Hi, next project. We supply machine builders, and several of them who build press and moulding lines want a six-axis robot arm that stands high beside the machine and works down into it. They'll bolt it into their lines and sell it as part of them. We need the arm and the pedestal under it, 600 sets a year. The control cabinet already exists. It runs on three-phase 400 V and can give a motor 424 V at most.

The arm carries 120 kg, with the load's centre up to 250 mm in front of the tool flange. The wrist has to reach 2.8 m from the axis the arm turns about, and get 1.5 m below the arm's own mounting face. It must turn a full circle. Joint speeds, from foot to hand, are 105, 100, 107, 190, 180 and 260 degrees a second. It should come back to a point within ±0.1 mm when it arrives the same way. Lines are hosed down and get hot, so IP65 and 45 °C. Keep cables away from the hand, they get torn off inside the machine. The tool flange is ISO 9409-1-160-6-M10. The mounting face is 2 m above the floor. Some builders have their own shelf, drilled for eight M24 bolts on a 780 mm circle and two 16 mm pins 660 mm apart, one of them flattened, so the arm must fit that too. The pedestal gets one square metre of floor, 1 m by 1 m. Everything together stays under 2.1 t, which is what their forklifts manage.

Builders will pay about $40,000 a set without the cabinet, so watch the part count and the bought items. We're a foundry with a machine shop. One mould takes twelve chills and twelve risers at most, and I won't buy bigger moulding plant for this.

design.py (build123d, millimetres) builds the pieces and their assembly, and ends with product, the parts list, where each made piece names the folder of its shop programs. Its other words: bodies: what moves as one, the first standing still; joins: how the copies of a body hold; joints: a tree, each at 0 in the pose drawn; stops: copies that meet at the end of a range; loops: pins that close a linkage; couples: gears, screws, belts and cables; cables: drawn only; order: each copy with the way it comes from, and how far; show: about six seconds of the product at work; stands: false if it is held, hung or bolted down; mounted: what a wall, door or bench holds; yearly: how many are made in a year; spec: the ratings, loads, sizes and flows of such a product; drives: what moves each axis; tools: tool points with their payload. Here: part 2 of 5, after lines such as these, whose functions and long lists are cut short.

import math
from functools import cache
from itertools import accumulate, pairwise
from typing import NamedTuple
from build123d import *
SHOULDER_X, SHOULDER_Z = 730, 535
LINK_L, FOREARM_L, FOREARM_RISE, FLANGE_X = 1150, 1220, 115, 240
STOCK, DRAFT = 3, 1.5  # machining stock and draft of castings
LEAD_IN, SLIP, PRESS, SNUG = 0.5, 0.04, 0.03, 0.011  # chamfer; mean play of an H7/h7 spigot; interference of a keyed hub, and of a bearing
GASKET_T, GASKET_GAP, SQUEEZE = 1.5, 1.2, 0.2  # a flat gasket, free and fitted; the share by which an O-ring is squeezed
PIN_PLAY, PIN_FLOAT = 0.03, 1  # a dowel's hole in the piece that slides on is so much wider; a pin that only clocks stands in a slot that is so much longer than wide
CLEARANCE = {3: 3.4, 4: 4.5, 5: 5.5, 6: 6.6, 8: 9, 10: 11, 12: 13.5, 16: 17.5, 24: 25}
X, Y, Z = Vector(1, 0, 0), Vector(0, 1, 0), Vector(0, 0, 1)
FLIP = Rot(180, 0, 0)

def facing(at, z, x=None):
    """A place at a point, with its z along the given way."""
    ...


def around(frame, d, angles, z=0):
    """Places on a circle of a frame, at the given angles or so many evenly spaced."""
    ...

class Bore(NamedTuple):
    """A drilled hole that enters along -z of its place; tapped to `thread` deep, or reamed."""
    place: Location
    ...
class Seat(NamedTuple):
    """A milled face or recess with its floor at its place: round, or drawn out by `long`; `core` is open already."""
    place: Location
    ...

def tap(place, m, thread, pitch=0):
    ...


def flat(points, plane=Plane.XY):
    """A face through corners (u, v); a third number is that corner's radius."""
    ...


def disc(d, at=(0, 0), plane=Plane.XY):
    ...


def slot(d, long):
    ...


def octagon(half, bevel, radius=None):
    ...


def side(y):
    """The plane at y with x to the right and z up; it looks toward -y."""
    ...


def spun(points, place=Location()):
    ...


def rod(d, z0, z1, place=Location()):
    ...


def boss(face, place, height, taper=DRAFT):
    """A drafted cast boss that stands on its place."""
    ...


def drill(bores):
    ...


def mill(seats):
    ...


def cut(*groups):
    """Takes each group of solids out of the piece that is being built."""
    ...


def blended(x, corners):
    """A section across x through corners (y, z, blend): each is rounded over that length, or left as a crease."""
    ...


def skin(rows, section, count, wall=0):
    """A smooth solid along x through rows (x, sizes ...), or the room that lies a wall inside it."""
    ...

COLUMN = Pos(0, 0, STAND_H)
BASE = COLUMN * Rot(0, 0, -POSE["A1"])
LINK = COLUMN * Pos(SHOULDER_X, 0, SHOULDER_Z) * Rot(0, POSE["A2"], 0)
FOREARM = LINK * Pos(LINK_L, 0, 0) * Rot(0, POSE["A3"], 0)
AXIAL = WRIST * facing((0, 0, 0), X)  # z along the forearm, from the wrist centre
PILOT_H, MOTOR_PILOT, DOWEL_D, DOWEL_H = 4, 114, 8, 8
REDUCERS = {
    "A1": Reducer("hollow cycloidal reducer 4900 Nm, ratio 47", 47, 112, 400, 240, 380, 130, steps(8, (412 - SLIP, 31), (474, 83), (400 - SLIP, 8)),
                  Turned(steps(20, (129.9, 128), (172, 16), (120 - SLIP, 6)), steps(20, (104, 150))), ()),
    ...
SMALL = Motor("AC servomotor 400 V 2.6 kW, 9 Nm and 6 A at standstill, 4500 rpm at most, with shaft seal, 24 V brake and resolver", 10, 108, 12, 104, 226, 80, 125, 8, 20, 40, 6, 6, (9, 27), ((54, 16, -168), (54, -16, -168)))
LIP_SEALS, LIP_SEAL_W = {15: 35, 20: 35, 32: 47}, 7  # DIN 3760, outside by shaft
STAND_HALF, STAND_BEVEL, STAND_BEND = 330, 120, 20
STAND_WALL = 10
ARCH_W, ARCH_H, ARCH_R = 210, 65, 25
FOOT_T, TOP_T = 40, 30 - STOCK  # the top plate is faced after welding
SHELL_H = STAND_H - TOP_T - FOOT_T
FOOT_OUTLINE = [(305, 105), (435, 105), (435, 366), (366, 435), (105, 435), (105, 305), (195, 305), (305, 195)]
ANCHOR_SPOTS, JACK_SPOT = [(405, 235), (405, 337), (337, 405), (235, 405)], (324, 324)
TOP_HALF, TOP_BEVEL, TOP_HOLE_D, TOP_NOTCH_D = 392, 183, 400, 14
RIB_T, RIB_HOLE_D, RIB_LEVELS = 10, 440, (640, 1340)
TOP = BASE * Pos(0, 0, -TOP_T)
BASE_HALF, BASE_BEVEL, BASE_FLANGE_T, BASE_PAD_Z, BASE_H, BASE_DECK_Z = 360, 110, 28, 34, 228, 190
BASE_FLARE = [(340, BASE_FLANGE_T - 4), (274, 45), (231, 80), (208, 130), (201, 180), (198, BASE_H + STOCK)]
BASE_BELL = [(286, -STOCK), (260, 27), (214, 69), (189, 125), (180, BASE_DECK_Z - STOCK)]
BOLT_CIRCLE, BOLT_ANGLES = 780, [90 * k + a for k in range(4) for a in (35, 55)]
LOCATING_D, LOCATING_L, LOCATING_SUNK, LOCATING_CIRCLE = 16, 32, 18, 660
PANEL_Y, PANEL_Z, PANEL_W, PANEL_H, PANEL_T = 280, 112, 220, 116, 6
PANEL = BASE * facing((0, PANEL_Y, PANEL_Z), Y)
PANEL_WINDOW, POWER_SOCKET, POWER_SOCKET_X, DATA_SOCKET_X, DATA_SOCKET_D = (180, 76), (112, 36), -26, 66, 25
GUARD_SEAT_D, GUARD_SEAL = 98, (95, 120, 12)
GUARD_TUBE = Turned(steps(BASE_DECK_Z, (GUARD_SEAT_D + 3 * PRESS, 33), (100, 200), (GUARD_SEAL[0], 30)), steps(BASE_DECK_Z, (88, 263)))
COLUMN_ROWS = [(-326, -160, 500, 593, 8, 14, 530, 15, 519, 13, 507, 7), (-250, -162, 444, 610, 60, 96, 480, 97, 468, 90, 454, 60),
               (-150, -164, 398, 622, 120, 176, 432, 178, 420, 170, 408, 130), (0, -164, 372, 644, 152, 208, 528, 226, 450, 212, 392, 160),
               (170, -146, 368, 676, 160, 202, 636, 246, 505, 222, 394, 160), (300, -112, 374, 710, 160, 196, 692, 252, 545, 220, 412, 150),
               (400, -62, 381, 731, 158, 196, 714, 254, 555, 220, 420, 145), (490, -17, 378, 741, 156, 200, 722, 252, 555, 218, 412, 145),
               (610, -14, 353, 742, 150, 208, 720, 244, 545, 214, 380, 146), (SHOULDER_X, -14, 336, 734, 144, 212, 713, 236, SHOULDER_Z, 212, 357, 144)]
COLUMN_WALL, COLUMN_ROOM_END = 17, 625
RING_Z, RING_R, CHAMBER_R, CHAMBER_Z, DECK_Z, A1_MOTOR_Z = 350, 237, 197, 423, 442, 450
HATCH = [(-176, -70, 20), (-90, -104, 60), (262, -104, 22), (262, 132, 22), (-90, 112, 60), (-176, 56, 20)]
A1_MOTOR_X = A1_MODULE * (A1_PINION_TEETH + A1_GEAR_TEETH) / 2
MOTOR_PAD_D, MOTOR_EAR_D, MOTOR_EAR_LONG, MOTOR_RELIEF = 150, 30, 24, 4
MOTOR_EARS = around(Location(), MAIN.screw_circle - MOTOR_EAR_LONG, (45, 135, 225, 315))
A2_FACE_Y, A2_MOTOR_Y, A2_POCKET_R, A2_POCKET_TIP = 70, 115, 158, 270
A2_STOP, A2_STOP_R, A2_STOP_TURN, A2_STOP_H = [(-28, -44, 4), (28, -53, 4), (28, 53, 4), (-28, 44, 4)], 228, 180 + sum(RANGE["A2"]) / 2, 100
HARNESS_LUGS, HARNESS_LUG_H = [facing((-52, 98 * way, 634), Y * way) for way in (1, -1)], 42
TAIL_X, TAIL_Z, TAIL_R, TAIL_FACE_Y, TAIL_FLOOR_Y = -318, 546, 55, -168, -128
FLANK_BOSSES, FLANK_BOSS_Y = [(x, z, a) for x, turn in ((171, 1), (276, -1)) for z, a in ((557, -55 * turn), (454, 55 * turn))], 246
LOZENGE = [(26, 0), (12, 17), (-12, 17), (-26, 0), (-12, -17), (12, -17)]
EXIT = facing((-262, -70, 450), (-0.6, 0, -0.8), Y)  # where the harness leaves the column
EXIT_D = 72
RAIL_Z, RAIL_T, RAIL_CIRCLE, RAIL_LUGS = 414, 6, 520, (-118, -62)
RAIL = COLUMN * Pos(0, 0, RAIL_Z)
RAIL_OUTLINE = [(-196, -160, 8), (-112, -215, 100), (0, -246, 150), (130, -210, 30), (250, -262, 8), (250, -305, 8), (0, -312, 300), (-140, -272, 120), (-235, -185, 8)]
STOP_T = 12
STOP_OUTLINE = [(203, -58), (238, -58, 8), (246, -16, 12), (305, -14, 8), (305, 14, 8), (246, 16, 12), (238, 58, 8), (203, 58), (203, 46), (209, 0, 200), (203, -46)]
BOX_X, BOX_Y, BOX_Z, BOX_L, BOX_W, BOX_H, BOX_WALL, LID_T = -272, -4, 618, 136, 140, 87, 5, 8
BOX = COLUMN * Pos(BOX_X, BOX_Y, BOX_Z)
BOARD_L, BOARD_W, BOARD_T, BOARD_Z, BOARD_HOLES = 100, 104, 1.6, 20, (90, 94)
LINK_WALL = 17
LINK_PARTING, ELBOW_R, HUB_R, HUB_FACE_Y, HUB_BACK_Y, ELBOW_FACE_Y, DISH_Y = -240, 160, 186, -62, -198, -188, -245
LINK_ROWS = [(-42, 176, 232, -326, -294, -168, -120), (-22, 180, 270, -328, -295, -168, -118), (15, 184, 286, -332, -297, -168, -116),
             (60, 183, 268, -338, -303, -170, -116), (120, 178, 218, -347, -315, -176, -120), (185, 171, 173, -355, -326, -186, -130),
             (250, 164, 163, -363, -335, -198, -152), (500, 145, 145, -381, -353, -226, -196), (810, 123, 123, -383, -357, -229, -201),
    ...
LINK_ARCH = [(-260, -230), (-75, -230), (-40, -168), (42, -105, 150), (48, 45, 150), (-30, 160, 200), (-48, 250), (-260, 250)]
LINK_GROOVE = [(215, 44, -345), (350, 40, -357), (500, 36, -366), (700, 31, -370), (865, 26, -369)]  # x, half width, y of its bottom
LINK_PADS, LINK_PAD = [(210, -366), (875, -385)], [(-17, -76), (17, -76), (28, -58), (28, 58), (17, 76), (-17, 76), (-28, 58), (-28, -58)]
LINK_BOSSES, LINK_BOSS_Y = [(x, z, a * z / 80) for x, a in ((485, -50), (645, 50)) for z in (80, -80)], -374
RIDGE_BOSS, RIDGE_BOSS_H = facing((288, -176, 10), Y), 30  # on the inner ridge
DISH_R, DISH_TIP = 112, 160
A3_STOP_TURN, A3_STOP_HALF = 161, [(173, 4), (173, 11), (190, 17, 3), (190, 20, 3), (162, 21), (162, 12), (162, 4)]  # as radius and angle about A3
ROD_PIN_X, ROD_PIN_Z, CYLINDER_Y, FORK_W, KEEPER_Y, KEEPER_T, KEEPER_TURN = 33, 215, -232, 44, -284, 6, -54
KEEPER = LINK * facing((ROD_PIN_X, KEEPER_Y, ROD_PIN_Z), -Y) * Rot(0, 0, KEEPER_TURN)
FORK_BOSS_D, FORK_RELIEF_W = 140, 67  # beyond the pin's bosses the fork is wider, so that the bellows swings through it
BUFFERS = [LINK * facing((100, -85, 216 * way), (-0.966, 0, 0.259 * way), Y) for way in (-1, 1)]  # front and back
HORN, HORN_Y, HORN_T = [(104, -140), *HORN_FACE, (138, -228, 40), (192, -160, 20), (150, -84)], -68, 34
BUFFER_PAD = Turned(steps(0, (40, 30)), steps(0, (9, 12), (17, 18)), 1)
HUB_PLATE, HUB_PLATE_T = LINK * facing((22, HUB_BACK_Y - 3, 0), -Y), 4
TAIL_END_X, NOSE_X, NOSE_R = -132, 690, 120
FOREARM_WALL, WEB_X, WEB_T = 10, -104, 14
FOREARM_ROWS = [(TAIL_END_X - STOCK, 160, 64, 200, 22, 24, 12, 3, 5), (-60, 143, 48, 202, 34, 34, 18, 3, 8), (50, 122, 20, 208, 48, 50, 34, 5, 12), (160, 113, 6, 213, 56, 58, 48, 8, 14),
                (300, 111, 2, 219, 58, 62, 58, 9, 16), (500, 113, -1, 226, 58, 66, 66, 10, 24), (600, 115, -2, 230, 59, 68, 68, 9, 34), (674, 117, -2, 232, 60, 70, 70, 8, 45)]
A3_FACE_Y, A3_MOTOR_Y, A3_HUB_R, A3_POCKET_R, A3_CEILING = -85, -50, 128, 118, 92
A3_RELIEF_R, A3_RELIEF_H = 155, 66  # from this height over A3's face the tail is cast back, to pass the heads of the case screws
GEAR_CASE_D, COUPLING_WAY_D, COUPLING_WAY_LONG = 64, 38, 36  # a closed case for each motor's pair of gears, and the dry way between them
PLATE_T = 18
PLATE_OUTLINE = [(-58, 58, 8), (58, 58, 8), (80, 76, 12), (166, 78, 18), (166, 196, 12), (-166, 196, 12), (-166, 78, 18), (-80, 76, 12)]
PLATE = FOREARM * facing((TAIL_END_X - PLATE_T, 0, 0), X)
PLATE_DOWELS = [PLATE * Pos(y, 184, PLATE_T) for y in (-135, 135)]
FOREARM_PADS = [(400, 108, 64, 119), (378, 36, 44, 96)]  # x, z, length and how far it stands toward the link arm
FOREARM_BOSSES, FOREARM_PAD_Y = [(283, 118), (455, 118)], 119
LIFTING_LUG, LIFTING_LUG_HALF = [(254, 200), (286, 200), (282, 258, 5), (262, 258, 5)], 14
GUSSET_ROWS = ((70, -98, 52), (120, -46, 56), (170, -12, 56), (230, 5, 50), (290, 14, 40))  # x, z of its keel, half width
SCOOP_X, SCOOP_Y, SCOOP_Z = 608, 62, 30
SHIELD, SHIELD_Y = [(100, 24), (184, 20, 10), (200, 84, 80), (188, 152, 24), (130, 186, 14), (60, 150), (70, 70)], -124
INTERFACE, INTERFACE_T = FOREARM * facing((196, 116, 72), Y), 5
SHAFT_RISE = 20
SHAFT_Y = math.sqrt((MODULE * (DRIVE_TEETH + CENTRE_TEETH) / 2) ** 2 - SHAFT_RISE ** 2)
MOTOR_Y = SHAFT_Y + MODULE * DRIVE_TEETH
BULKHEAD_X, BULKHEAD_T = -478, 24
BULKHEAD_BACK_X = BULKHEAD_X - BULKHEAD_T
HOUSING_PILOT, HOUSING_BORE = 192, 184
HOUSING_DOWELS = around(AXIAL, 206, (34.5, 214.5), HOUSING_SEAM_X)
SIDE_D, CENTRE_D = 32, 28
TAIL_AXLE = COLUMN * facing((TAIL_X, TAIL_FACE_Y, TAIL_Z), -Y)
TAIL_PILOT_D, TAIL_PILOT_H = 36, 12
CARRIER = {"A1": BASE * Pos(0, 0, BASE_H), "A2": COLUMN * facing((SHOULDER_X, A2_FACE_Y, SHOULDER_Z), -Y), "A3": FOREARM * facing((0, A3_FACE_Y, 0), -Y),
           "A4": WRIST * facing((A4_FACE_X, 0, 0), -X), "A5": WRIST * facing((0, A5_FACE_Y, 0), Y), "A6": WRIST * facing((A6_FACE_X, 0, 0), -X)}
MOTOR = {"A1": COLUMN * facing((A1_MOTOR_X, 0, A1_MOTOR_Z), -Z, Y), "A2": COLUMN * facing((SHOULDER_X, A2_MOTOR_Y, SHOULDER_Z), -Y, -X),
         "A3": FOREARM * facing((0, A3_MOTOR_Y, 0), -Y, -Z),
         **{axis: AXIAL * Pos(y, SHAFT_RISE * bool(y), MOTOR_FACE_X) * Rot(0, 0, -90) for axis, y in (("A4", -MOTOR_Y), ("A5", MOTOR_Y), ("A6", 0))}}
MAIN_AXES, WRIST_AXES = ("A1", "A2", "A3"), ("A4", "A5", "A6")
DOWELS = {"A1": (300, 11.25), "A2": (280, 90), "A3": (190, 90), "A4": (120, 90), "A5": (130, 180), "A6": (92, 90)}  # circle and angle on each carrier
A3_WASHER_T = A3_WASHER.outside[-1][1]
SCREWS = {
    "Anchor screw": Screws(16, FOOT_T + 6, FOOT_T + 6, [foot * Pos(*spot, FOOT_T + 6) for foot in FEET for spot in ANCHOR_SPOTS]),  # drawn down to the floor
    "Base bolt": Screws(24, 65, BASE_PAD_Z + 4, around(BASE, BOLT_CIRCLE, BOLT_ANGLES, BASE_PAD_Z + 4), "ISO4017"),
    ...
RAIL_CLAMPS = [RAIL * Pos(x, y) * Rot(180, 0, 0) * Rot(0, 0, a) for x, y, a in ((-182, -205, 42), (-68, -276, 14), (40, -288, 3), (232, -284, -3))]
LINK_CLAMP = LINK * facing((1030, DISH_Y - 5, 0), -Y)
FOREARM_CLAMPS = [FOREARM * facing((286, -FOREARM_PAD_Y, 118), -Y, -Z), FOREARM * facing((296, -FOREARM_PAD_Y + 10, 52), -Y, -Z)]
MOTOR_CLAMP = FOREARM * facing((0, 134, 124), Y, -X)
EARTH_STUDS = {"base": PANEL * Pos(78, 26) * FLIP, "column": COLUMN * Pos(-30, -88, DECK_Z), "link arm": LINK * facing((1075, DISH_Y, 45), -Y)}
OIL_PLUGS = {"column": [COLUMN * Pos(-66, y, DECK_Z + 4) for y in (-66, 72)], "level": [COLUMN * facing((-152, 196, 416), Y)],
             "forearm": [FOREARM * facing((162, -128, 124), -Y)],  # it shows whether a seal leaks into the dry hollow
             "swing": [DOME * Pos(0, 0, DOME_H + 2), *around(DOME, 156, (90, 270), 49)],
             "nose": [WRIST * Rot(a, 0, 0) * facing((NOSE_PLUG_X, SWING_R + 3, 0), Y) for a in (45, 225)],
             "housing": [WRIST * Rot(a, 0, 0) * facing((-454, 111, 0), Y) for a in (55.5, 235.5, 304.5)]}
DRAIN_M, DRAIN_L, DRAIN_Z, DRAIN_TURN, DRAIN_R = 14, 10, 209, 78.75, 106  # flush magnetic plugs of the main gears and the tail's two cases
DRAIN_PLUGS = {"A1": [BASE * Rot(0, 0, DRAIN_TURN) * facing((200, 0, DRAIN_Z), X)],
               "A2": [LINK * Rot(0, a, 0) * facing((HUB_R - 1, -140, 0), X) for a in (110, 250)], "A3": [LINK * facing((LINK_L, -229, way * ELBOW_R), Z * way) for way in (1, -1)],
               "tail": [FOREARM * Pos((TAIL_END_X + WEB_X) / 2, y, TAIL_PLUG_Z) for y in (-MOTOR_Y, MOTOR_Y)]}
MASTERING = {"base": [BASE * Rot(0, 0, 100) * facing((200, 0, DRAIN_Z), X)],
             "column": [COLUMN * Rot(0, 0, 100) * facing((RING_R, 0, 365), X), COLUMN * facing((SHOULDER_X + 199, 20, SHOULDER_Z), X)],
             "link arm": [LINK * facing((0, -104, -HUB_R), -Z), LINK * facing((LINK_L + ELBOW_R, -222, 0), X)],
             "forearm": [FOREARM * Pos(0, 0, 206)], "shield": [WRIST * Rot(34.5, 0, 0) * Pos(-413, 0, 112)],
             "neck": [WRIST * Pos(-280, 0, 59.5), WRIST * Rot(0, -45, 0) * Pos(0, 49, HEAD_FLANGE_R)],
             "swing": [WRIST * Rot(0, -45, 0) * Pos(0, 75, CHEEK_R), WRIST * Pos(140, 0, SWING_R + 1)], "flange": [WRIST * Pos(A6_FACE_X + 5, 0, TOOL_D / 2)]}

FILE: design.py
def pin_slot(place, d, depth):
    """A slot for a pin that only clocks, from a face at its place; its length lies along x, toward the spigot or dowel that centres"""
    return Seat(place * Pos(0, 0, -depth), d, depth, long=PIN_FLOAT)


def dowel_slot(axis, frame):
    return [pin_slot(frame.inverse() * place, DOWEL_D, DOWEL_H + 2) for place in around(CARRIER[axis], DOWELS[axis][0], DOWELS[axis][1:])]


def hole_and_slot(places, d=6, depth=10):
    """In the piece that slides onto two dowels: the first centres it, and the second only clocks it"""
    return Bore(places[0], d + PIN_PLAY, depth, reamed=True), pin_slot(places[1], d + PIN_PLAY, depth)


def stud_holes(places, frame, m=6, thread=10, pitch=0):
    return [tap(frame.inverse() * place, m, thread, pitch) for place in places]


def plug_holes(places, frame, depth, m=10, pitch=1):
    """Tapped for a plug, and drilled on into the gear case."""
    return [Bore(frame.inverse() * place, m, depth, m + 2, pitch) for place in places]


def mastering_holes(link, frame):
    return [Bore(frame.inverse() * place, 6, 9, reamed=True) for place in MASTERING[link]]


def motor_pad(place):
    """The pad of a main motor as it is cast, on a face that looks along z of its place."""
    under = MOTOR_RELIEF + 2
    return [boss(face, place * spot * Pos(0, 0, -under), under + STOCK) for face, spot in ((disc(MOTOR_PAD_D), Location()), *((slot(MOTOR_EAR_D, MOTOR_EAR_LONG), ear) for ear in MOTOR_EARS))]


def motor_seat(place):
    return [faced(place, MOTOR_PAD_D + 4, 100), *(faced(place * ear, MOTOR_EAR_D + 4, long=MOTOR_EAR_LONG) for ear in MOTOR_EARS)]


def faced(place, d, core=0, long=0):
    """A cast face with its stock taken off."""
    return Seat(place, d, STOCK + 1, core, long)


def pilot(place, d, depth, core=0):
    """A bore with a lead-in, from a face at its place."""
    return Seat(place * Pos(0, 0, -depth), d, depth, core, lead=LEAD_IN)


# ================================================================ pedestal
INNER_BEVEL = STAND_BEVEL - STAND_WALL * (2 - math.sqrt(2))
RIB_OUTLINE = octagon(STAND_HALF - STAND_WALL - SLIP, INNER_BEVEL, STAND_BEND + 2)
FOOT_BORES = [*(Bore(Pos(*spot, FOOT_T), CLEARANCE[16], FOOT_T + 1) for spot in ANCHOR_SPOTS), tap(Pos(*JACK_SPOT, FOOT_T), 24, FOOT_T + 6)]
TOP_BORES = [*SCREWS["Base bolt"].tapped(TOP, TOP_T + 6), *(Bore(place, LOCATING_D, 20, reamed=True) for place in around(Pos(0, 0, TOP_T), LOCATING_CIRCLE, 2))]
KNOCK_OUT_HOLES = [Bore(place, 8.5, TOP_T + 1) for place in around(Pos(0, 0, TOP_T), LOCATING_CIRCLE, 2)]  # under the two pins


def make_foot():
    with BuildPart() as foot:
        extrude(flat(FOOT_OUTLINE), FOOT_T)
        cut(drill(FOOT_BORES))
    return foot.part


def make_pedestal_shell():
    """Half of the column, welded to the other down the middle of two bevels."""
    with BuildPart() as shell:
        extrude(flat(octagon(STAND_HALF, STAND_BEVEL, STAND_BEND + STAND_WALL), Plane.XY.rotated((0, 0, 45))), SHELL_H)
        extrude(flat(octagon(STAND_HALF - STAND_WALL, INNER_BEVEL, STAND_BEND), Plane.XY.rotated((0, 0, 45))), SHELL_H, mode=Mode.SUBTRACT)
        with BuildSketch(*(Plane.XZ.rotated((0, 0, a)) for a in (45, -45))):
            RectangleRounded(ARCH_W, 2 * ARCH_H, ARCH_R)
        extrude(amount=STAND_HALF + 1, both=True, mode=Mode.SUBTRACT)
        split(bisect_by=Plane.XZ, keep=Keep.BOTTOM)
    return shell.part


def make_pedestal_rib():
    with BuildPart() as rib:
        extrude(flat(RIB_OUTLINE), RIB_T)
        Hole(RIB_HOLE_D / 2)
    return rib.part


@cache
def top_plate_outline():
    with BuildSketch() as outline:
        add(flat(octagon(TOP_HALF, TOP_BEVEL, 30)))
        Circle(TOP_HOLE_D / 2, mode=Mode.SUBTRACT)
        with PolarLocations(TOP_HALF, 4):
            Circle(TOP_NOTCH_D / 2, mode=Mode.SUBTRACT)
    return outline.sketch.face()


def make_top_plate():
    with BuildPart() as plate:
        extrude(top_plate_outline(), TOP_T)
        cut(drill(TOP_BORES), drill(KNOCK_OUT_HOLES))
    return plate.part


# ================================================================ base frame
BASE_UNDER = [faced(Location(FLIP), 910, 570), faced(Pos(0, 0, BASE_DECK_Z) * FLIP, 330, 80)]
BASE_TOP = [faced(Pos(0, 0, BASE_H), 412, 80), pilot(Pos(0, 0, BASE_H), REDUCERS["A1"].pilot_d, 5, 80), pilot(Pos(0, 0, BASE_H - 5), GUARD_SEAT_D, 35, 88)]
BASE_SLOT = dowel_slot("A1", BASE)
BASE_PADS = [faced(place, 68) for place in SCREWS["Base bolt"].within(BASE, -4)]
BASE_BORES = [*SCREWS["Base bolt"].through(BASE, 4), *SCREWS["A1 carrier screw"].through(BASE), *SCREWS["Panel screw"].tapped(BASE),
              *(Bore(place * FLIP, LOCATING_D + 0.03, 16, reamed=True) for place in around(Location(), LOCATING_CIRCLE, 2)), *mastering_holes("base", BASE)]
BASE_DRAIN = [*plug_holes(DRAIN_PLUGS["A1"], BASE, 200 - DRAIN_R + 3, DRAIN_M, 1.5), Bore(Rot(0, 0, DRAIN_TURN) * Pos(DRAIN_R, 0, BASE_H - 5), 10, BASE_H - 5 - DRAIN_Z)]


def bell(points, top):
    """A solid of revolution under a smooth curve of (radius, z)."""
    curve = [(r, 0, z) for r, z in points]
    rest = Wire.make_polygon([curve[-1], *((r, 0, z) for r, z in top), (0, 0, points[0][1]), curve[0]], close=False)
    return Solid.revolve(Face(Wire([Edge.make_spline(curve), *rest.edges()])), 360, Axis.Z)


@cache
def base_outer():
    with BuildPart() as base:
        extrude(flat(octagon(BASE_HALF, BASE_BEVEL, 50), Plane.XY.offset(-STOCK)), BASE_FLANGE_T + STOCK, taper=3)
        fillet(base.edges().group_by(Axis.Z)[-1], 9)
        add(bell(BASE_FLARE, [(0, BASE_H + STOCK)]))
        add([boss(disc(66), place, BASE_PAD_Z + STOCK - 15, 4) for place in around(Location(), BOLT_CIRCLE, BOLT_ANGLES, 15)])
        with BuildSketch(side(PANEL_Y)):
            with Locations((0, PANEL_Z - 16)):
                Trapezoid(PANEL_W + 14, PANEL_H + 38, 90 - DRAFT)
            fillet(vertices(), 12)
        extrude(amount=130)
    return base.part


@cache
def base_room():
    """The bell under the deck, open to the connector panel"""
    with BuildPart() as room:
        add(bell(BASE_BELL, [(45, BASE_DECK_Z - STOCK), (45, BASE_H + 30), (0, BASE_H + 30)]))
        with BuildSketch(side(PANEL_Y + 10)):
            with Locations((0, PANEL_Z)):
                RectangleRounded(*PANEL_WINDOW, 10)
        extrude(amount=160)
    return room.part


def make_base_frame():
    with BuildPart() as base:
        add(base_outer())
        cut([base_room()], mill(BASE_UNDER + BASE_TOP + BASE_SLOT + BASE_PADS), drill(BASE_BORES + BASE_DRAIN[:1]), drill(BASE_DRAIN[1:]))
    return base.part


def make_guard_tube():
    with BuildPart() as tube:
        revolve(GUARD_TUBE.section(), Axis.Z)
    return tube.part


PANEL_BORES = [*SCREWS["Panel screw"].through(PANEL), *SCREWS["Socket screw"].tapped(PANEL, PANEL_T + 2), tap(Pos(DATA_SOCKET_X, 0, PANEL_T), DATA_SOCKET_D, PANEL_T + 3, 1.5),
               *stud_holes([EARTH_STUDS["base"]], PANEL, thread=PANEL_T + 2)]


@cache
def panel_outline():
    with BuildSketch() as outline:
        RectangleRounded(PANEL_W, PANEL_H, 8)
        with Locations((POWER_SOCKET_X, 0)):
            RectangleRounded(*POWER_SOCKET, 3, mode=Mode.SUBTRACT)
    return outline.sketch.face()


def make_connector_panel():
    with BuildPart() as panel:
        extrude(panel_outline(), PANEL_T)
        cut(drill(PANEL_BORES))
    return panel.part


# ================================================================ rotating column
SHOULDER = Pos(SHOULDER_X, 0, SHOULDER_Z)
A2_STOP_FOOT = SHOULDER * Rot(0, A2_STOP_TURN, 0) * facing((A2_STOP_R, 0, 0), -Y)
NOTCH = SHOULDER * Rot(0, 66, 0) * Pos(180, 0, 0)  # the seat of the transport lug
COLUMN_UNDER = [faced(Pos(0, 0, RING_Z) * FLIP, 2 * RING_R + 6, 2 * CHAMBER_R - 4), pilot(Pos(0, 0, RING_Z) * FLIP, 400, 9, 2 * CHAMBER_R - 4)]
A1_MOTOR_SEAT = motor_seat(Pos(A1_MOTOR_X, 0, A1_MOTOR_Z))
COLUMN_TOP = [pilot(Pos(A1_MOTOR_X, 0, A1_MOTOR_Z), MOTOR_PILOT, A1_MOTOR_Z - CHAMBER_Z + 1, 104),
              pilot(Pos(0, 0, DECK_Z), GUARD_SEAL[1], GUARD_SEAL[2], 104), faced(Pos(BOX_X + 4, -14, BOX_Z), 80, long=70),
              *(Seat(Pos(place.position + Y * 8) * Rot(0, 0, 90), 44, 12, long=24) for place in SCREWS["Rail screw"].within(COLUMN, -RAIL_T))]
COLUMN_NEAR = [faced(COLUMN.inverse() * CARRIER["A2"], 320, 100), pilot(COLUMN.inverse() * CARRIER["A2"], MOTOR_PILOT, A2_MOTOR_Y - A2_FACE_Y + 1, 104),
               faced(COLUMN.inverse() * TAIL_AXLE, 2 * TAIL_R + 4), pilot(COLUMN.inverse() * TAIL_AXLE, TAIL_PILOT_D, TAIL_PILOT_H + 1)]
COLUMN_SLOT = dowel_slot("A2", COLUMN)
COLUMN_FAR = [faced(SHOULDER * facing((0, A2_MOTOR_Y, 0), Y), 2 * A2_POCKET_R - 6, 100)]
FLANK_BORES = [tap(facing((x, FLANK_BOSS_Y, z), Y), 12, 44) for x, z, _ in FLANK_BOSSES]
COLUMN_TOOLING = [Bore(facing((x, -152, z), -Y), 8.5, 72) for x, z, _ in FLANK_BOSSES[::2]]  # they hold the casting on the machine
COLUMN_OIL = stud_holes(OIL_PLUGS["column"], COLUMN, 10, 26, 1)
COLUMN_BORES = [*SCREWS["A1 case screw"].tapped(COLUMN), *SCREWS["Stop screw"].tapped(COLUMN), *SCREWS["A1 motor screw"].tapped(COLUMN, 18), *SCREWS["A2 motor screw"].tapped(COLUMN),
                *SCREWS["A2 carrier screw"].through(COLUMN), *SCREWS["Tail screw"].through(COLUMN), *SCREWS["Rail screw"].tapped(COLUMN),
                *SCREWS["Box screw"].tapped(COLUMN), *FLANK_BORES, *COLUMN_OIL, *stud_holes([EARTH_STUDS["column"]], COLUMN, thread=8),
                *plug_holes(OIL_PLUGS["level"], COLUMN, 82), *mastering_holes("column", COLUMN),
                *(tap(NOTCH * facing((0, 170, z), X), 12, 10) for z in (-22, 22))]


def column_section(flank, z0, z1, top, upper_y, upper_z, crown_y, crown_z, lower_y, lower_z, bottom):
    fall = -flank * 0.06
    return [(0, z0, 0), (bottom, z0 + bottom * 0.045, 10), (lower_y, lower_z, 5), (crown_y, crown_z, 120), (upper_y, upper_z, 4),
            (top, z1 - top * 0.045, 10), (0, z1, 0), (flank, z1 - fall, 22), (flank, z0 + fall, 22)]


def drop(radius, tip, plane):
    """A circle drawn out to a rounded point at -x."""
    a = math.radians(100)
    rim = [(radius * math.cos(a), way * radius * math.sin(a)) for way in (1, -1)]
    cheeks = [(-radius * 0.72 - tip * 0.08, way * radius * 0.74) for way in (1, -1)]
    nose = Edge.make_spline([rim[0], cheeks[0], (-tip * 0.93, radius * 0.22), (-tip, 0), (-tip * 0.93, -radius * 0.22), cheeks[1], rim[1]],
                            [Vector(-math.sin(a), math.cos(a)), Vector(math.sin(a), math.cos(a))])
    return plane * Wire([Edge.make_three_point_arc(rim[1], (radius, 0), rim[0]), nose])


def a2_pocket(wall=0):
    floor, mouth = (side(y).shift_origin((SHOULDER_X, y, SHOULDER_Z)) for y in (A2_MOTOR_Y + STOCK - wall, 262))
    return Solid.make_loft([drop(A2_POCKET_R + wall, A2_POCKET_R + 22 + wall, floor), drop(A2_POCKET_R + 6 + wall, A2_POCKET_TIP + 1.3 * wall, mouth)], ruled=True)


def tail_pocket(wall=0):
    r = TAIL_R - 14 + wall
    outline = [(-r, -r, r - 1), (66 + wall, -r - 2, 14), (66 + wall, r, 14), (-r, r, r - 1)]
    return Pos(TAIL_X, 0, TAIL_Z) * Solid.extrude_taper(flat(outline, side(TAIL_FLOOR_Y - wall)), (0, 240, 0), -1)


def a1_hood():
    """The ring that sits on the A1 reducer, and the deck over its gears."""
    return spun([(0, RING_Z - STOCK), (RING_R, RING_Z - STOCK), (RING_R, 404), (RING_R - 26, 432, 12), (160, DECK_Z), (0, DECK_Z)])


def across(points, width, taper=2):
    """A cast lug that stands across the parting at y = 0, drafted both ways."""
    return [Solid.extrude_taper(face, face.normal_at() * length, taper) for face, length in zip((flat(points, Plane.XZ), -flat(points, Plane.XZ)), width)]

@cache
def column_outer():
    end = Face(blended(SHOULDER_X, column_section(*COLUMN_ROWS[-1][1:])))
    with BuildPart() as column:
        add(skin(COLUMN_ROWS, column_section, 26))
        add(Solid.revolve(end.split(Plane.XY.offset(SHOULDER_Z)), 180, Axis((SHOULDER_X, 0, SHOULDER_Z), Y)))
        add(a1_hood())
        add(spun([(0, -24), (TAIL_R - 8, -24), (TAIL_R, -16), (TAIL_R + 1, 0), (TAIL_R - 3, STOCK - TAIL_FACE_Y), (0, STOCK - TAIL_FACE_Y)], facing((TAIL_X, 0, TAIL_Z), -Y)))
        add([boss(flat(LOZENGE), facing((x, FLANK_BOSS_Y - 30, z), Y) * Rot(0, 0, -a), 30, 5) for x, z, a in FLANK_BOSSES])
        add(across([(BOX_X - 42, 592), (BOX_X + 52, 592), (BOX_X + 50, BOX_Z + STOCK), (BOX_X - 42, BOX_Z + STOCK)], (40, 12)))
        add([boss(flat([(-17, -11), (17, -11), (17, 11), (-17, 11)]), facing((place.position.X, -170, RAIL_Z - 8), -Y), -158 - place.position.Y, 0.5)
             for place in SCREWS["Rail screw"].within(COLUMN)])
        add([boss(flat([(-38, -22, 4), (38, -22, 4), (38, 22, 4), (-38, 22, 4)]), place, HARNESS_LUG_H) for place in HARNESS_LUGS])
        add(spun([(0, -26), (EXIT_D / 2 + 12, -26), (EXIT_D / 2 + 9, 14, 4), (0, 14)], EXIT))
        add(boss(flat([(-45, -7, 3), (45, -7, 3), (45, 7, 3), (-45, 7, 3)]), facing((-140, 130, 372), Y), 90))  # A1 cam ledge
        add(boss(disc(38), facing((-152, 150, 416), Y), 46))  # boss of the oil level plug
        add([boss(flat([(-30, -5, 2), (30, -5, 2), (30, 5, 2), (-30, 5, 2)]), facing((x, -170, RING_Z + 6), -Y), long, 0.6) for x, long in ((-50, 78), (104, 56))])  # lugs of the A1 ring
        add(boss(flat(A2_STOP), A2_STOP_FOOT, A2_STOP_H))
        cut([a2_pocket(), tail_pocket(), spun([(0, 0), (164, 0), (168, 90), (0, 90)], SHOULDER * facing((0, A2_FACE_Y - STOCK, 0), -Y))])
        cut([NOTCH * Solid.extrude_taper(flat([(0, -48, 8), (40, -48), (40, 48), (0, 48, 8)], side(140)), (0, 140, 0), -4)])
    return column.part


@cache
def column_rooms():
    """The hollow over the deck with its hatch, and the gear chamber under it"""
    with BuildPart() as room:
        add(skin(COLUMN_ROWS[1:], column_section, 20, COLUMN_WALL))
        split(bisect_by=Plane.YZ.offset(COLUMN_ROOM_END), keep=Keep.BOTTOM)
        extrude(flat(HATCH, Plane.XY.offset(DECK_Z - 10)), 300)
        add(rod(EXIT_D, -60, 50, EXIT))
        cut([a1_hood(), a2_pocket(COLUMN_WALL), tail_pocket(11)], [rod(232, 380, A1_MOTOR_Z - MOTOR_RELIEF, Pos(A1_MOTOR_X, 0))], motor_pad(Pos(A1_MOTOR_X, 0, A1_MOTOR_Z)),
            [rod(30, -10, 0, COLUMN.inverse() * place) for place in OIL_PLUGS["column"]], [rod(366, -20, A2_MOTOR_Y, SHOULDER * facing((0, 0, 0), Y))])
        add(spun([(0, RING_Z - 30), (CHAMBER_R, RING_Z - 30), (CHAMBER_R, CHAMBER_Z, 4), (0, CHAMBER_Z)]))
        add([rod(108, CHAMBER_Z - 5, A1_MOTOR_Z + 15, Pos(x, 0)) for x in (0, A1_MOTOR_X)])
        add(rod(GUARD_SEAL[1] + 20, DECK_Z, A1_MOTOR_Z + 15))
        add(rod(36, 470, 610, facing((0, 170, 478), X)))  # way of the A2 motor's cables
    return [room.part, rod(108, A2_FACE_Y - 30, A2_MOTOR_Y + 30, SHOULDER * facing((0, 0, 0), Y))]


def make_rotating_column():
    with BuildPart() as column:
        add(column_outer())
        cut(column_rooms(), mill(A1_MOTOR_SEAT), mill(COLUMN_UNDER + COLUMN_TOP + COLUMN_NEAR + COLUMN_SLOT + COLUMN_FAR), drill(COLUMN_BORES + COLUMN_TOOLING))
    return column.part


STOP = COLUMN * Pos(0, 0, BASE_H + 39 - STOP_T)
STOP_BORES = SCREWS["Stop screw"].through(STOP)
RAIL_BORES = [*SCREWS["Rail screw"].through(RAIL), *stud_holes(RAIL_CLAMPS, RAIL, thread=RAIL_T + 2)]


def make_stop_finger():
    """The dog of A1's range limit, for a dragged stop block that the model doesn't have yet."""
    with BuildPart() as finger:
        extrude(flat(STOP_OUTLINE), STOP_T)
        cut(drill(STOP_BORES))
    return finger.part


def make_harness_rail():
    with BuildPart() as rail:
        extrude(flat(RAIL_OUTLINE), RAIL_T)
        cut(drill(RAIL_BORES))
    return rail.part


def box_wall(turn, half, along, z):
    """A place on a leaning outer wall of the converter box."""
    return Rot(0, 0, turn) * Pos(half, along, 0) * Rot(0, DRAFT, 0) * facing((0, 0, z), X)


BOX_GLANDS = [box_wall(0, BOX_L / 2, y, z) for y, z in ((36, 30), (12, 30), (-12, 30), (-36, 30), (-24, 52), (0, 52), (24, 52))]
BOX_SOCKETS = [box_wall(90, BOX_W / 2, x, 62) for x in (-14, 30)]
BOX_ROOM = [(u, v + math.copysign(2, v), 4) for u, v in octagon(BOX_L / 2 - BOX_WALL, 12)]
BOX_UNDER = [faced(FLIP, 206)]
BOX_TOP = [faced(Pos(0, 0, BOX_H), 214, 110), *(faced(place, 14) for place in SCREWS["Board screw"].within(BOX, -BOARD_T)), *(faced(place, 20) for place in SCREWS["Box screw"].within(BOX, -1))]
BOX_BORES = [*SCREWS["Box screw"].through(BOX, 1), *SCREWS["Board screw"].tapped(BOX), *SCREWS["Lid screw"].tapped(BOX),
             *(tap(place, 12, BOX_WALL + 4.5, 1.5) for place in BOX_GLANDS), *(tap(place, 25, BOX_WALL + 4.5, 1.5) for place in BOX_SOCKETS)]
LID = BOX * Pos(0, 0, BOX_H + GASKET_GAP)
LID_OUTLINE = [(u * (BOX_L / 2 + 2.5), v * (BOX_W / 2 + 2.5), 8) for u, v in ((1, 1), (-1, 1), (-1, -1), (1, -1))]
LID_BORES = SCREWS["Lid screw"].through(LID)


@cache
def box_casting():
    shrink = 2 * STOCK * math.tan(math.radians(DRAFT))
    with BuildPart() as box:
        with BuildSketch(Plane.XY.offset(-STOCK)):
            RectangleRounded(BOX_L - shrink, BOX_W - shrink, 6)
        extrude(amount=BOX_H + 2 * STOCK, taper=-DRAFT)
        with BuildSketch(Plane.XY.offset(7)):
            add(flat(BOX_ROOM))
        extrude(amount=BOX_H, taper=-1, mode=Mode.SUBTRACT)
        add([boss(disc(10), Pos(place.position.X, place.position.Y, 5), BOARD_Z + STOCK - 5) for place in SCREWS["Board screw"].within(BOX)])
        add([boss(disc(16), place, STOCK + 3) for place in SCREWS["Box screw"].within(BOX, -4)])
    return box.part


def make_converter_box():
    with BuildPart() as box:
        add(box_casting())
        cut(mill(BOX_UNDER + BOX_TOP), drill(BOX_BORES))
    return box.part


def make_box_lid():
    """Thick enough to keep the gasket squeezed between its four screws."""
    with BuildPart() as lid:
        extrude(flat(LID_OUTLINE), LID_T)
        cut(drill(LID_BORES))
    return lid.part


GASKET = Pos(0, 0, -(GASKET_T + GASKET_GAP) / 2)  # under its lid, pressed alike into both faces
LID_GASKET_BORES = SCREWS["Lid screw"].through(LID * GASKET)


def lid_gasket_outline():
    return Face(flat(LID_OUTLINE).outer_wire(), [flat(BOX_ROOM).outer_wire()])


def make_lid_gasket():
    with BuildPart() as gasket:
        extrude(lid_gasket_outline(), GASKET_T, dir=Z)
        cut(drill(LID_GASKET_BORES))
    return gasket.part


def make_converter_board():
    with BuildPart() as board:
        Box(BOARD_L, BOARD_W, BOARD_T, align=(Align.CENTER, Align.CENTER, Align.MIN))
        with GridLocations(*BOARD_HOLES, 2, 2):
            Hole(1.6)
    return board.part


# ================================================================ link arm
HUB, ELBOW = facing((0, HUB_FACE_Y, 0), Y), facing((LINK_L, ELBOW_FACE_Y, 0), Y)
LINK_INNER = [faced(HUB, 2 * HUB_R + 2, 296), pilot(HUB, 312, 52, 300), faced(ELBOW, 2 * ELBOW_R - 2, 236), pilot(ELBOW, 250, 38, 238)]
LINK_OUTER = [Seat(LINK.inverse() * KEEPER, 62, 40, long=62), pilot(LINK.inverse() * KEEPER, 45, 110),
              *(faced(facing((x, y, 0), -Y, Z), 70, long=110) for x, y in LINK_PADS)]
LINK_PAD_BORES = [tap(facing((x, y, z), -Y), 8, 38) for x, y in LINK_PADS for z in (-15, 15)]
LINK_TOOLING = [Bore(facing((x, y, z), Y), 6.8, 36) for (x, _), y in zip(LINK_PADS, (-132, -196)) for z in (-15, 15)]  # they hold the casting on the machine
LINK_BORES = [*SCREWS["A2 case screw"].tapped(LINK), *SCREWS["A3 case screw"].tapped(LINK), *SCREWS["Keeper screw"].tapped(LINK), *SCREWS["Buffer screw"].tapped(LINK),
              *SCREWS["Hub plate screw"].tapped(LINK), *stud_holes([LINK_CLAMP, EARTH_STUDS["link arm"]], LINK, thread=8), *LINK_PAD_BORES,
              *(tap(facing((x, LINK_BOSS_Y, z), -Y), 12, 32) for x, z, _ in LINK_BOSSES), *mastering_holes("link arm", LINK),
              *plug_holes(DRAIN_PLUGS["A2"], LINK, 38, DRAIN_M, 1.5), *plug_holes(DRAIN_PLUGS["A3"], LINK, 48, DRAIN_M, 1.5)]


def link_section(front, back, ridge, corner, inner, keel):
    lean, blend = min(11, 0.075 * front), min(11, 0.1 * front)
    return [(ridge, 0, 0), (corner, back - lean, blend), (LINK_PARTING, back, 0), (inner, back - lean / 5, 0.7 * blend),
            (keel, 0, 0), (inner, lean / 5 - front, 0.7 * blend), (LINK_PARTING, -front, 0), (corner, lean - front, blend)]


def link_hub():
    return spun([(0, -STOCK), (HUB_R, -STOCK), (HUB_R - 3, HUB_FACE_Y - HUB_BACK_Y, 18), (0, HUB_FACE_Y - HUB_BACK_Y)], HUB * FLIP)


def a3_stop():
    """The two-eared dog of A3's range limit, cast on beside the reducer's flange"""
    half = [(*tuple(Vector(r, 0).rotate(Axis.Z, a))[:2], *corner) for r, a, *corner in A3_STOP_HALF]
    return flat(half + [(u, -v, *corner) for u, v, *corner in half[::-1]])


def hub_pad():
    return boss(slot(26, 60), LINK.inverse() * HUB_PLATE * Pos(-10, 0, -8) * Rot(0, 0, 90), 8, 5)


@cache
def link_outer():
    eye = Vector(ROD_PIN_X, ROD_PIN_Z)
    fork = [(-100, 90), (eye.X + 14, 90), (eye.X + 54, eye.Y - 34, 40), (eye.X + 170, eye.Y + 120), (-100, eye.Y + 120)]
    relief = [*fork[:2], (eye.X + 34, eye.Y - 80), (eye.X, eye.Y + 120), fork[-1]]
    with BuildPart() as link:
        add(skin(LINK_ROWS, link_section, 40))
        extrude(flat(LINK_ARCH, side(HUB_BACK_Y + 40)), 200, mode=Mode.SUBTRACT)
        extrude(flat(fork, side(CYLINDER_Y + FORK_W / 2)), FORK_W, mode=Mode.SUBTRACT)
        with BuildSketch(side(CYLINDER_Y + FORK_RELIEF_W / 2)):
            add(flat(relief))
            add(disc(FORK_BOSS_D, eye), mode=Mode.SUBTRACT)
        extrude(amount=FORK_RELIEF_W, mode=Mode.SUBTRACT)
        cut([skin(LINK_GROOVE, lambda half, y: [(y, 0, 0), (y - 24, 3 * half, 0), (y - 24, -3 * half, 0)], 8)])
        add(link_hub())
        add(spun([(0, STOCK), (ELBOW_R - 4, STOCK), (ELBOW_R - 3, -44), (0, -44)], ELBOW))
        add([boss(flat(LINK_PAD), facing((x, y + 32, 0), -Y), 32 + STOCK, 4) for x, y in LINK_PADS])
        add([boss(flat(LOZENGE), facing((x, LINK_BOSS_Y + 24, z), -Y) * Rot(0, 0, a), 24, 6) for x, z, a in LINK_BOSSES])
        for way, buffer in zip((1, -1), BUFFERS):
            extrude(flat([(x, z * way, *corner) for x, z, *corner in HORN], side(HORN_Y)), HORN_T)
            add(spun([(0, 0), (21, 0), (21, -22, 12), (10, -40), (0, -40)], LINK.inverse() * buffer))
        add(boss(flat([(-20, -24, 4), (38, -13, 4), (38, 13, 4), (-20, 24, 4)]), Rot(0, 143, 0) * facing((168, -108, 0), -Y), 68, 3))  # A2 stop lug
        add(boss(a3_stop(), Pos(LINK_L, ELBOW_FACE_Y - 16, 0) * Rot(0, A3_STOP_TURN, 0) * facing((0, 0, 0), Y), 30, 1.5))
        add(boss(flat(LOZENGE), RIDGE_BOSS * Rot(0, 0, 90), RIDGE_BOSS_H, 6))
        add(hub_pad())
    return link.part


@cache
def link_rooms():
    """The hollow from the arch to the dish at the elbow, and the two cups of the reducers."""
    rows = [(x, front, front, *ys) for x, front, _, *ys in LINK_ROWS[1:12]]
    floor, mouth = (side(y).shift_origin((LINK_L, y, 0)) for y in (DISH_Y, -380))
    with BuildPart() as room:
        add(skin(rows, link_section, 22, LINK_WALL))
        cut([rod(2 * HUB_R + 6, 0, HUB_FACE_Y - HUB_BACK_Y + 0.5, HUB * FLIP), rod(2 * ELBOW_R - 14, DISH_Y - ELBOW_FACE_Y, 5, ELBOW),
             skin(LINK_GROOVE, lambda half, y: [(y + 14, 0, 0), (y - 2, 2 * half, 0), (y - 2, -2 * half, 0)], 8)],
            [Pos(ROD_PIN_X, 0, ROD_PIN_Z) * rod(190, 100, 400, facing((0, 0, 0), -Y))])
        add(Solid.make_loft([drop(DISH_R - 10, DISH_TIP - 14, floor), drop(DISH_R + 16, DISH_TIP + 4, mouth)], ruled=True))
        cut([rod(24, -8, 0, LINK.inverse() * LINK_CLAMP), hub_pad()])
    cups = [spun([(0, 20), (153, 20), (150, HUB_BACK_Y - HUB_FACE_Y + 20, 20), (0, HUB_BACK_Y - HUB_FACE_Y + 20)], HUB), spun([(0, 20), (122, 20), (121, -42, 6), (0, -42)], ELBOW)]
    return [room.part, *cups]


def make_link_arm():
    with BuildPart() as link:
        add(link_outer())
        cut(link_rooms(), mill(LINK_INNER + LINK_OUTER), drill(LINK_BORES + LINK_TOOLING))
    return link.part


def make_buffer():
    with BuildPart() as buffer:
        revolve(BUFFER_PAD.section(), Axis.Z)
    return buffer.part


HUB_PLATE_OUTLINE = [(-22, -42, 8), (18, -42, 8), (18, 42, 8), (-22, 42, 8)]
HUB_PLATE_BORES = SCREWS["Hub plate screw"].through(HUB_PLATE)


def make_hub_plate():
    with BuildPart() as plate:
        extrude(flat(HUB_PLATE_OUTLINE), HUB_PLATE_T)
        cut(drill(HUB_PLATE_BORES))
    return plate.part


# ================================================================ forearm
NOSE = facing((NOSE_X, 0, FOREARM_RISE), X)
A3_FACE = FOREARM.inverse() * CARRIER["A3"]
GEAR_CASE = facing((TAIL_END_X, 0, FOREARM_RISE + SHAFT_RISE - 3), -X)
GEAR_CASES = [facing((WEB_X, way * (SHAFT_Y + MOTOR_Y) / 2, FOREARM_RISE + SHAFT_RISE), -X) for way in (-1, 1)]
WEB_SEALS = [facing((WEB_X, y, FOREARM_RISE + SHAFT_RISE), -X) for y in (-SHAFT_Y, SHAFT_Y)]
FOREARM_NOSE = [faced(NOSE, 2 * NOSE_R + 4, 182), pilot(NOSE, HOUSING_PILOT, 8, 182)]
FOREARM_TAIL = [faced(GEAR_CASE, 170, long=230), *(pilot(place, LIP_SEALS[SIDE_D], LIP_SEAL_W, SIDE_D + 9) for place in WEB_SEALS)]
FOREARM_NEAR = [faced(A3_FACE, 2 * A3_HUB_R + 2, 100), pilot(A3_FACE, MOTOR_PILOT, A3_MOTOR_Y - A3_FACE_Y + 1, 104)]
FOREARM_SLOT = dowel_slot("A3", FOREARM)
A3_MOTOR_SEAT = motor_seat(facing((0, A3_MOTOR_Y, 0), Y))
FOREARM_FAR = [Seat(place, 25, depth) for name, depth in (("A3 inner screw", 17), ("A3 carrier screw", 10)) for place in SCREWS[name].within(FOREARM, -A3_WASHER_T)]
FOREARM_PAD_BORES = [*(tap(facing((x + dx, -FOREARM_PAD_Y, z), -Y), 6, 16) for x, z, *_ in FOREARM_PADS[:1] for dx in (-15, 15)),
                     *(tap(facing((x, FOREARM_PAD_Y, z), Y), 10, 24) for x, z in FOREARM_BOSSES)]
FOREARM_BORES = [*SCREWS["A3 carrier screw"].through(FOREARM, A3_WASHER_T), *SCREWS["A3 inner screw"].through(FOREARM, A3_WASHER_T), *(Bore(FOREARM.inverse() * place * FLIP, 6, 10, reamed=True) for place in PLATE_DOWELS),
                 *SCREWS["A3 motor screw"].tapped(FOREARM), *SCREWS["Plate screw"].tapped(FOREARM),
                 *SCREWS["Wrist screw"].tapped(FOREARM), *SCREWS["Interface screw"].tapped(FOREARM, 12.5), *stud_holes([*FOREARM_CLAMPS, MOTOR_CLAMP], FOREARM, thread=8),
                 *stud_holes(OIL_PLUGS["forearm"], FOREARM, 10, 28, 1), *plug_holes(DRAIN_PLUGS["tail"], FOREARM, 36, DRAIN_M, 1.5), *FOREARM_PAD_BORES, *mastering_holes("forearm", FOREARM)]
WEB_BORES = [Bore(facing((WEB_X, y, FOREARM_RISE + COUPLING_WAY_LONG), -X), 8.5, WEB_T + 5) for y in (-9, 9)]  # in the dry way; they hold the casting on the machine
FOREARM_TOOLING = [Bore(facing((272, 14, 242), Y), 8.5, 29), *(Bore(facing((150, 58 * way, -4), Y * way), 8.5, 60) for way in (1, -1))]  # for the same


def forearm_section(half, z0, z1, wide, below, above, crown, blend):
    right = [(half - wide, z0 + crown, blend), (half, z0 + below, blend), (half, z1 - above, blend), (half - wide, z1 - crown, blend)]
    return [(0, z0, 0), *right, (0, z1, 0), *((-y, z, b) for y, z, b in right[::-1])]


def a3_pocket(wall=0):
    """The motor's pocket, flat under the shafts and flared at its mouth."""
    def mouth(y, grow, top):
        r, top = A3_POCKET_R + grow + wall, top + wall
        x = math.sqrt(r * r - top * top)
        return side(y) * Wire([Edge.make_three_point_arc((-x, top), (0, -r), (x, top)), Edge.make_line((x, top), (-x, top))])
    return Solid.make_loft([mouth(A3_MOTOR_Y - MOTOR_RELIEF - wall, 0, A3_CEILING), mouth(74, 2, A3_CEILING + 2), mouth(165, 44, 152)], ruled=True)


def a3_recess(wall=0):
    return spun([(0, STOCK - wall), (A3_HUB_R + 2 + wall, STOCK - wall), (A3_HUB_R + 4 + wall, A3_RELIEF_H - wall),
                 (A3_RELIEF_R + wall, A3_RELIEF_H - wall), (A3_RELIEF_R + 1 + wall, 90), (0, 90)], A3_FACE)


@cache
def forearm_outer():
    with BuildPart() as arm:
        with BuildSketch(side(A3_FACE_Y - STOCK)):
            Circle(A3_HUB_R - 2)
        with BuildSketch(side(0)):
            Circle(A3_HUB_R + 1)
        with BuildSketch(side(78)):
            Circle(A3_HUB_R - 1)
        loft(ruled=True)
        extrude(flat([(10, -140), (120, -140), (120, 40), (104, 40), (4, -110)], Plane.YZ), 140, both=True, mode=Mode.SUBTRACT)
        add(Solid.make_loft([blended(x, [(0, z, 0), (half, z + 14, 16), (half, 70, 0), (-half, 70, 0), (-half, z + 14, 16)])
                             for x, z, half in GUSSET_ROWS]))
        add(skin(FOREARM_ROWS, forearm_section, 16))
        add(spun([(0, -44), (NOSE_R - 10, -44), (NOSE_R + 1.5, -22, 24), (NOSE_R, STOCK), (0, STOCK)], NOSE))
        add([boss(flat([(-long / 2, -13, 4), (long / 2, -13, 4), (long / 2, 13, 4), (-long / 2, 13, 4)]), facing((x, -50, z), -Y), y - 50, 2)
             for x, z, long, y in FOREARM_PADS])
        add(boss(flat(SHIELD), facing((0, 0, 0), -Y), -SHIELD_Y))
        add([boss(slot(9, 30), facing((x, SHIELD_Y + 2, z), -Y) * Rot(0, 0, 50), 9, 8) for x, z in ((164, 92), (176, 70))])  # ribs of the shield
        add([boss(flat(LOZENGE), facing((x, FOREARM_PAD_Y - 16, z), Y), 16, 12) for x, z in FOREARM_BOSSES])
        add([boss(disc(34), FOREARM.inverse() * place * Pos(0, 0, -40), 40, 4) for place in (*FOREARM_CLAMPS, *OIL_PLUGS["forearm"])])
        add(boss(flat([(-62, -34, 8), (62, -34, 8), (62, 34, 8), (-62, 34, 8)]), FOREARM.inverse() * INTERFACE * Pos(0, 0, -44), 44, 2))
        add(across(LIFTING_LUG, (LIFTING_LUG_HALF, LIFTING_LUG_HALF)))
        cut([a3_pocket(), a3_recess()], [scoop(way) for way in (1, -1)])
        add(motor_pad(facing((0, A3_MOTOR_Y, 0), Y)))
        add(boss(disc(24), FOREARM.inverse() * MOTOR_CLAMP * Pos(0, 0, -26), 26, 4))
    return arm.part


def scoop(way, wall=0):
    """A sling notch under each side of the nose."""
    outline = flat([(-30 - wall, -40), (30 + wall, -40), (0, 34 + 2 * wall, 10 + wall)])
    return facing((SCOOP_X, way * (SCOOP_Y - wall), SCOOP_Z), Y * way, X * -way) * Solid.extrude_taper(outline, (0, 0, 60), -8)

@cache
def forearm_rooms():
    """The dry hollow that the three shafts run in, and the two gear cases at the tail"""
    with BuildPart() as room:
        add(skin(FOREARM_ROWS, forearm_section, 14, FOREARM_WALL))
        split(bisect_by=Plane.YZ.offset(WEB_X + WEB_T))
        split(bisect_by=Plane.YZ.offset(NOSE_X - 40), keep=Keep.BOTTOM)
        cut([a3_pocket(5), a3_recess(FOREARM_WALL), rod(2 * A3_HUB_R - 20, -5, A3_MOTOR_Y - A3_FACE_Y + 1, A3_FACE * FLIP)], [scoop(way, 8) for way in (1, -1)])
        cut([rod(26, -bore.depth - 7, 0, bore.place) for bore in FOREARM_PAD_BORES + mastering_holes("forearm", FOREARM)])  # bosses that keep the holes blind
        add(rod(186, -60, 40, NOSE))
        add([case * Solid.extrude(slot(GEAR_CASE_D, MOTOR_Y - SHAFT_Y), (0, 0, 70)) for case in GEAR_CASES])
        add([rod(34, WEB_X - 5, WEB_X + 7, facing((0, y, FOREARM_RISE + SHAFT_RISE), X)) for y in (-MOTOR_Y, MOTOR_Y)])
        add([rod(SIDE_D + 9, WEB_X - 5, A3_HUB_R + 20, facing((0, y, FOREARM_RISE + SHAFT_RISE), X)) for y in (-SHAFT_Y, SHAFT_Y)])
        add(facing((WEB_X, 0, FOREARM_RISE + COUPLING_WAY_LONG / 2), -X, Z) * Solid.extrude(slot(COUPLING_WAY_D, COUPLING_WAY_LONG), (0, 0, 70)))
        add(rod(COUPLING_WAY_D - 1, WEB_X - 5, WEB_X + 20, facing((0, 0, FOREARM_RISE), X)))
    return [room.part, rod(108, -70, 30, A3_FACE)]


def make_forearm():
    with BuildPart() as arm:
        add(forearm_outer())
        cut(forearm_rooms(), mill(A3_MOTOR_SEAT), mill(FOREARM_NOSE + FOREARM_TAIL + FOREARM_NEAR + FOREARM_SLOT + FOREARM_FAR), drill(FOREARM_BORES + WEB_BORES), drill(FOREARM_TOOLING[::2]), drill(FOREARM_TOOLING[1:2]))
    return arm.part


PLATE_REAR = [*(pilot(PLATE.inverse() * MOTOR[axis] * FLIP, SMALL.pilot_d, 4) for axis in WRIST_AXES),
              *(Seat(PLATE.inverse() * MOTOR[axis] * Pos(0, 0, PLATE_T + 0.5) * FLIP, COUPLING_WAY_D if axis == "A6" else 60, PLATE_T - 3) for axis in WRIST_AXES), *SCREWS["Plate screw"].sunk(PLATE, 14, 9.5)]
PLATE_FRONT = [seat for y in (-SHAFT_Y, SHAFT_Y) for seat in (pilot(Pos(y, FOREARM_RISE + SHAFT_RISE, PLATE_T), 35 + SNUG, 10), Seat(Pos(y, FOREARM_RISE + SHAFT_RISE, PLATE_T - 11.5), 29, 2))]
PLATE_BORES = [*SCREWS["Plate screw"].through(PLATE), *SCREWS["Wrist motor screw"].tapped(PLATE, PLATE_T + 3)]
PLATE_DOWEL_HOLE, PLATE_SLOT = hole_and_slot([PLATE.inverse() * place for place in PLATE_DOWELS])


def make_motor_plate():
    """It goes on with flange sealant, and shuts the two gear cases; the side shafts' rear bearings slide in it as the forearm warms."""
    with BuildPart() as plate:
        extrude(flat(PLATE_OUTLINE), PLATE_T)
        cut(mill([*PLATE_REAR, *PLATE_FRONT, PLATE_SLOT]), drill([*PLATE_BORES, PLATE_DOWEL_HOLE]))
    return plate.part


INTERFACE_OUTLINE = [(-58, -30, 8), (58, -30, 8), (58, 30, 8), (-58, 30, 8)]
INTERFACE_SOCKETS = [INTERFACE * Pos(x, 0, INTERFACE_T) for x in (-24, 24)]
INTERFACE_BORES = [*SCREWS["Interface screw"].through(INTERFACE), *stud_holes(INTERFACE_SOCKETS, INTERFACE, 6, INTERFACE_T + 2)]


def make_interface_plate():
    with BuildPart() as plate:
        extrude(flat(INTERFACE_OUTLINE), INTERFACE_T)
        cut(drill(INTERFACE_BORES))
    return plate.part


# ================================================================ wrist castings
PINION_AXES = [Pos(y, SHAFT_RISE) for y in (-SHAFT_Y, SHAFT_Y)]
HOUSING_FRONT = [seat for axis in PINION_AXES for seat in (pilot(axis * Pos(0, 0, BULKHEAD_X), 42 + SNUG, 12), Seat(axis * Pos(0, 0, BULKHEAD_X - 13.5), 36, 2), Seat(axis * Pos(0, 0, BULKHEAD_X - 18), 29, 5))]
HOUSING_REAR = [pilot(axis * Pos(0, 0, BULKHEAD_BACK_X) * FLIP, LIP_SEALS[20], LIP_SEAL_W) for axis in PINION_AXES]
HOUSING_PLUGS = [Seat(AXIAL.inverse() * place, 20, 6) for place in OIL_PLUGS["housing"]]
HOUSING_THROUGH = [*SCREWS["Wrist screw"].through(AXIAL, SCREWS["A4 case screw"].grip, 52), *(Bore(place * FLIP, CLEARANCE[8], 52) for place in SCREWS["Wrist screw"].within(AXIAL, -SCREWS["Wrist screw"].grip))]
HOUSING_BORES = [*SCREWS["A4 case screw"].tapped(AXIAL), *stud_holes(OIL_PLUGS["housing"], AXIAL, 10, 22, 1), *(Bore(AXIAL.inverse() * place, 6, 10, reamed=True) for place in HOUSING_DOWELS)]
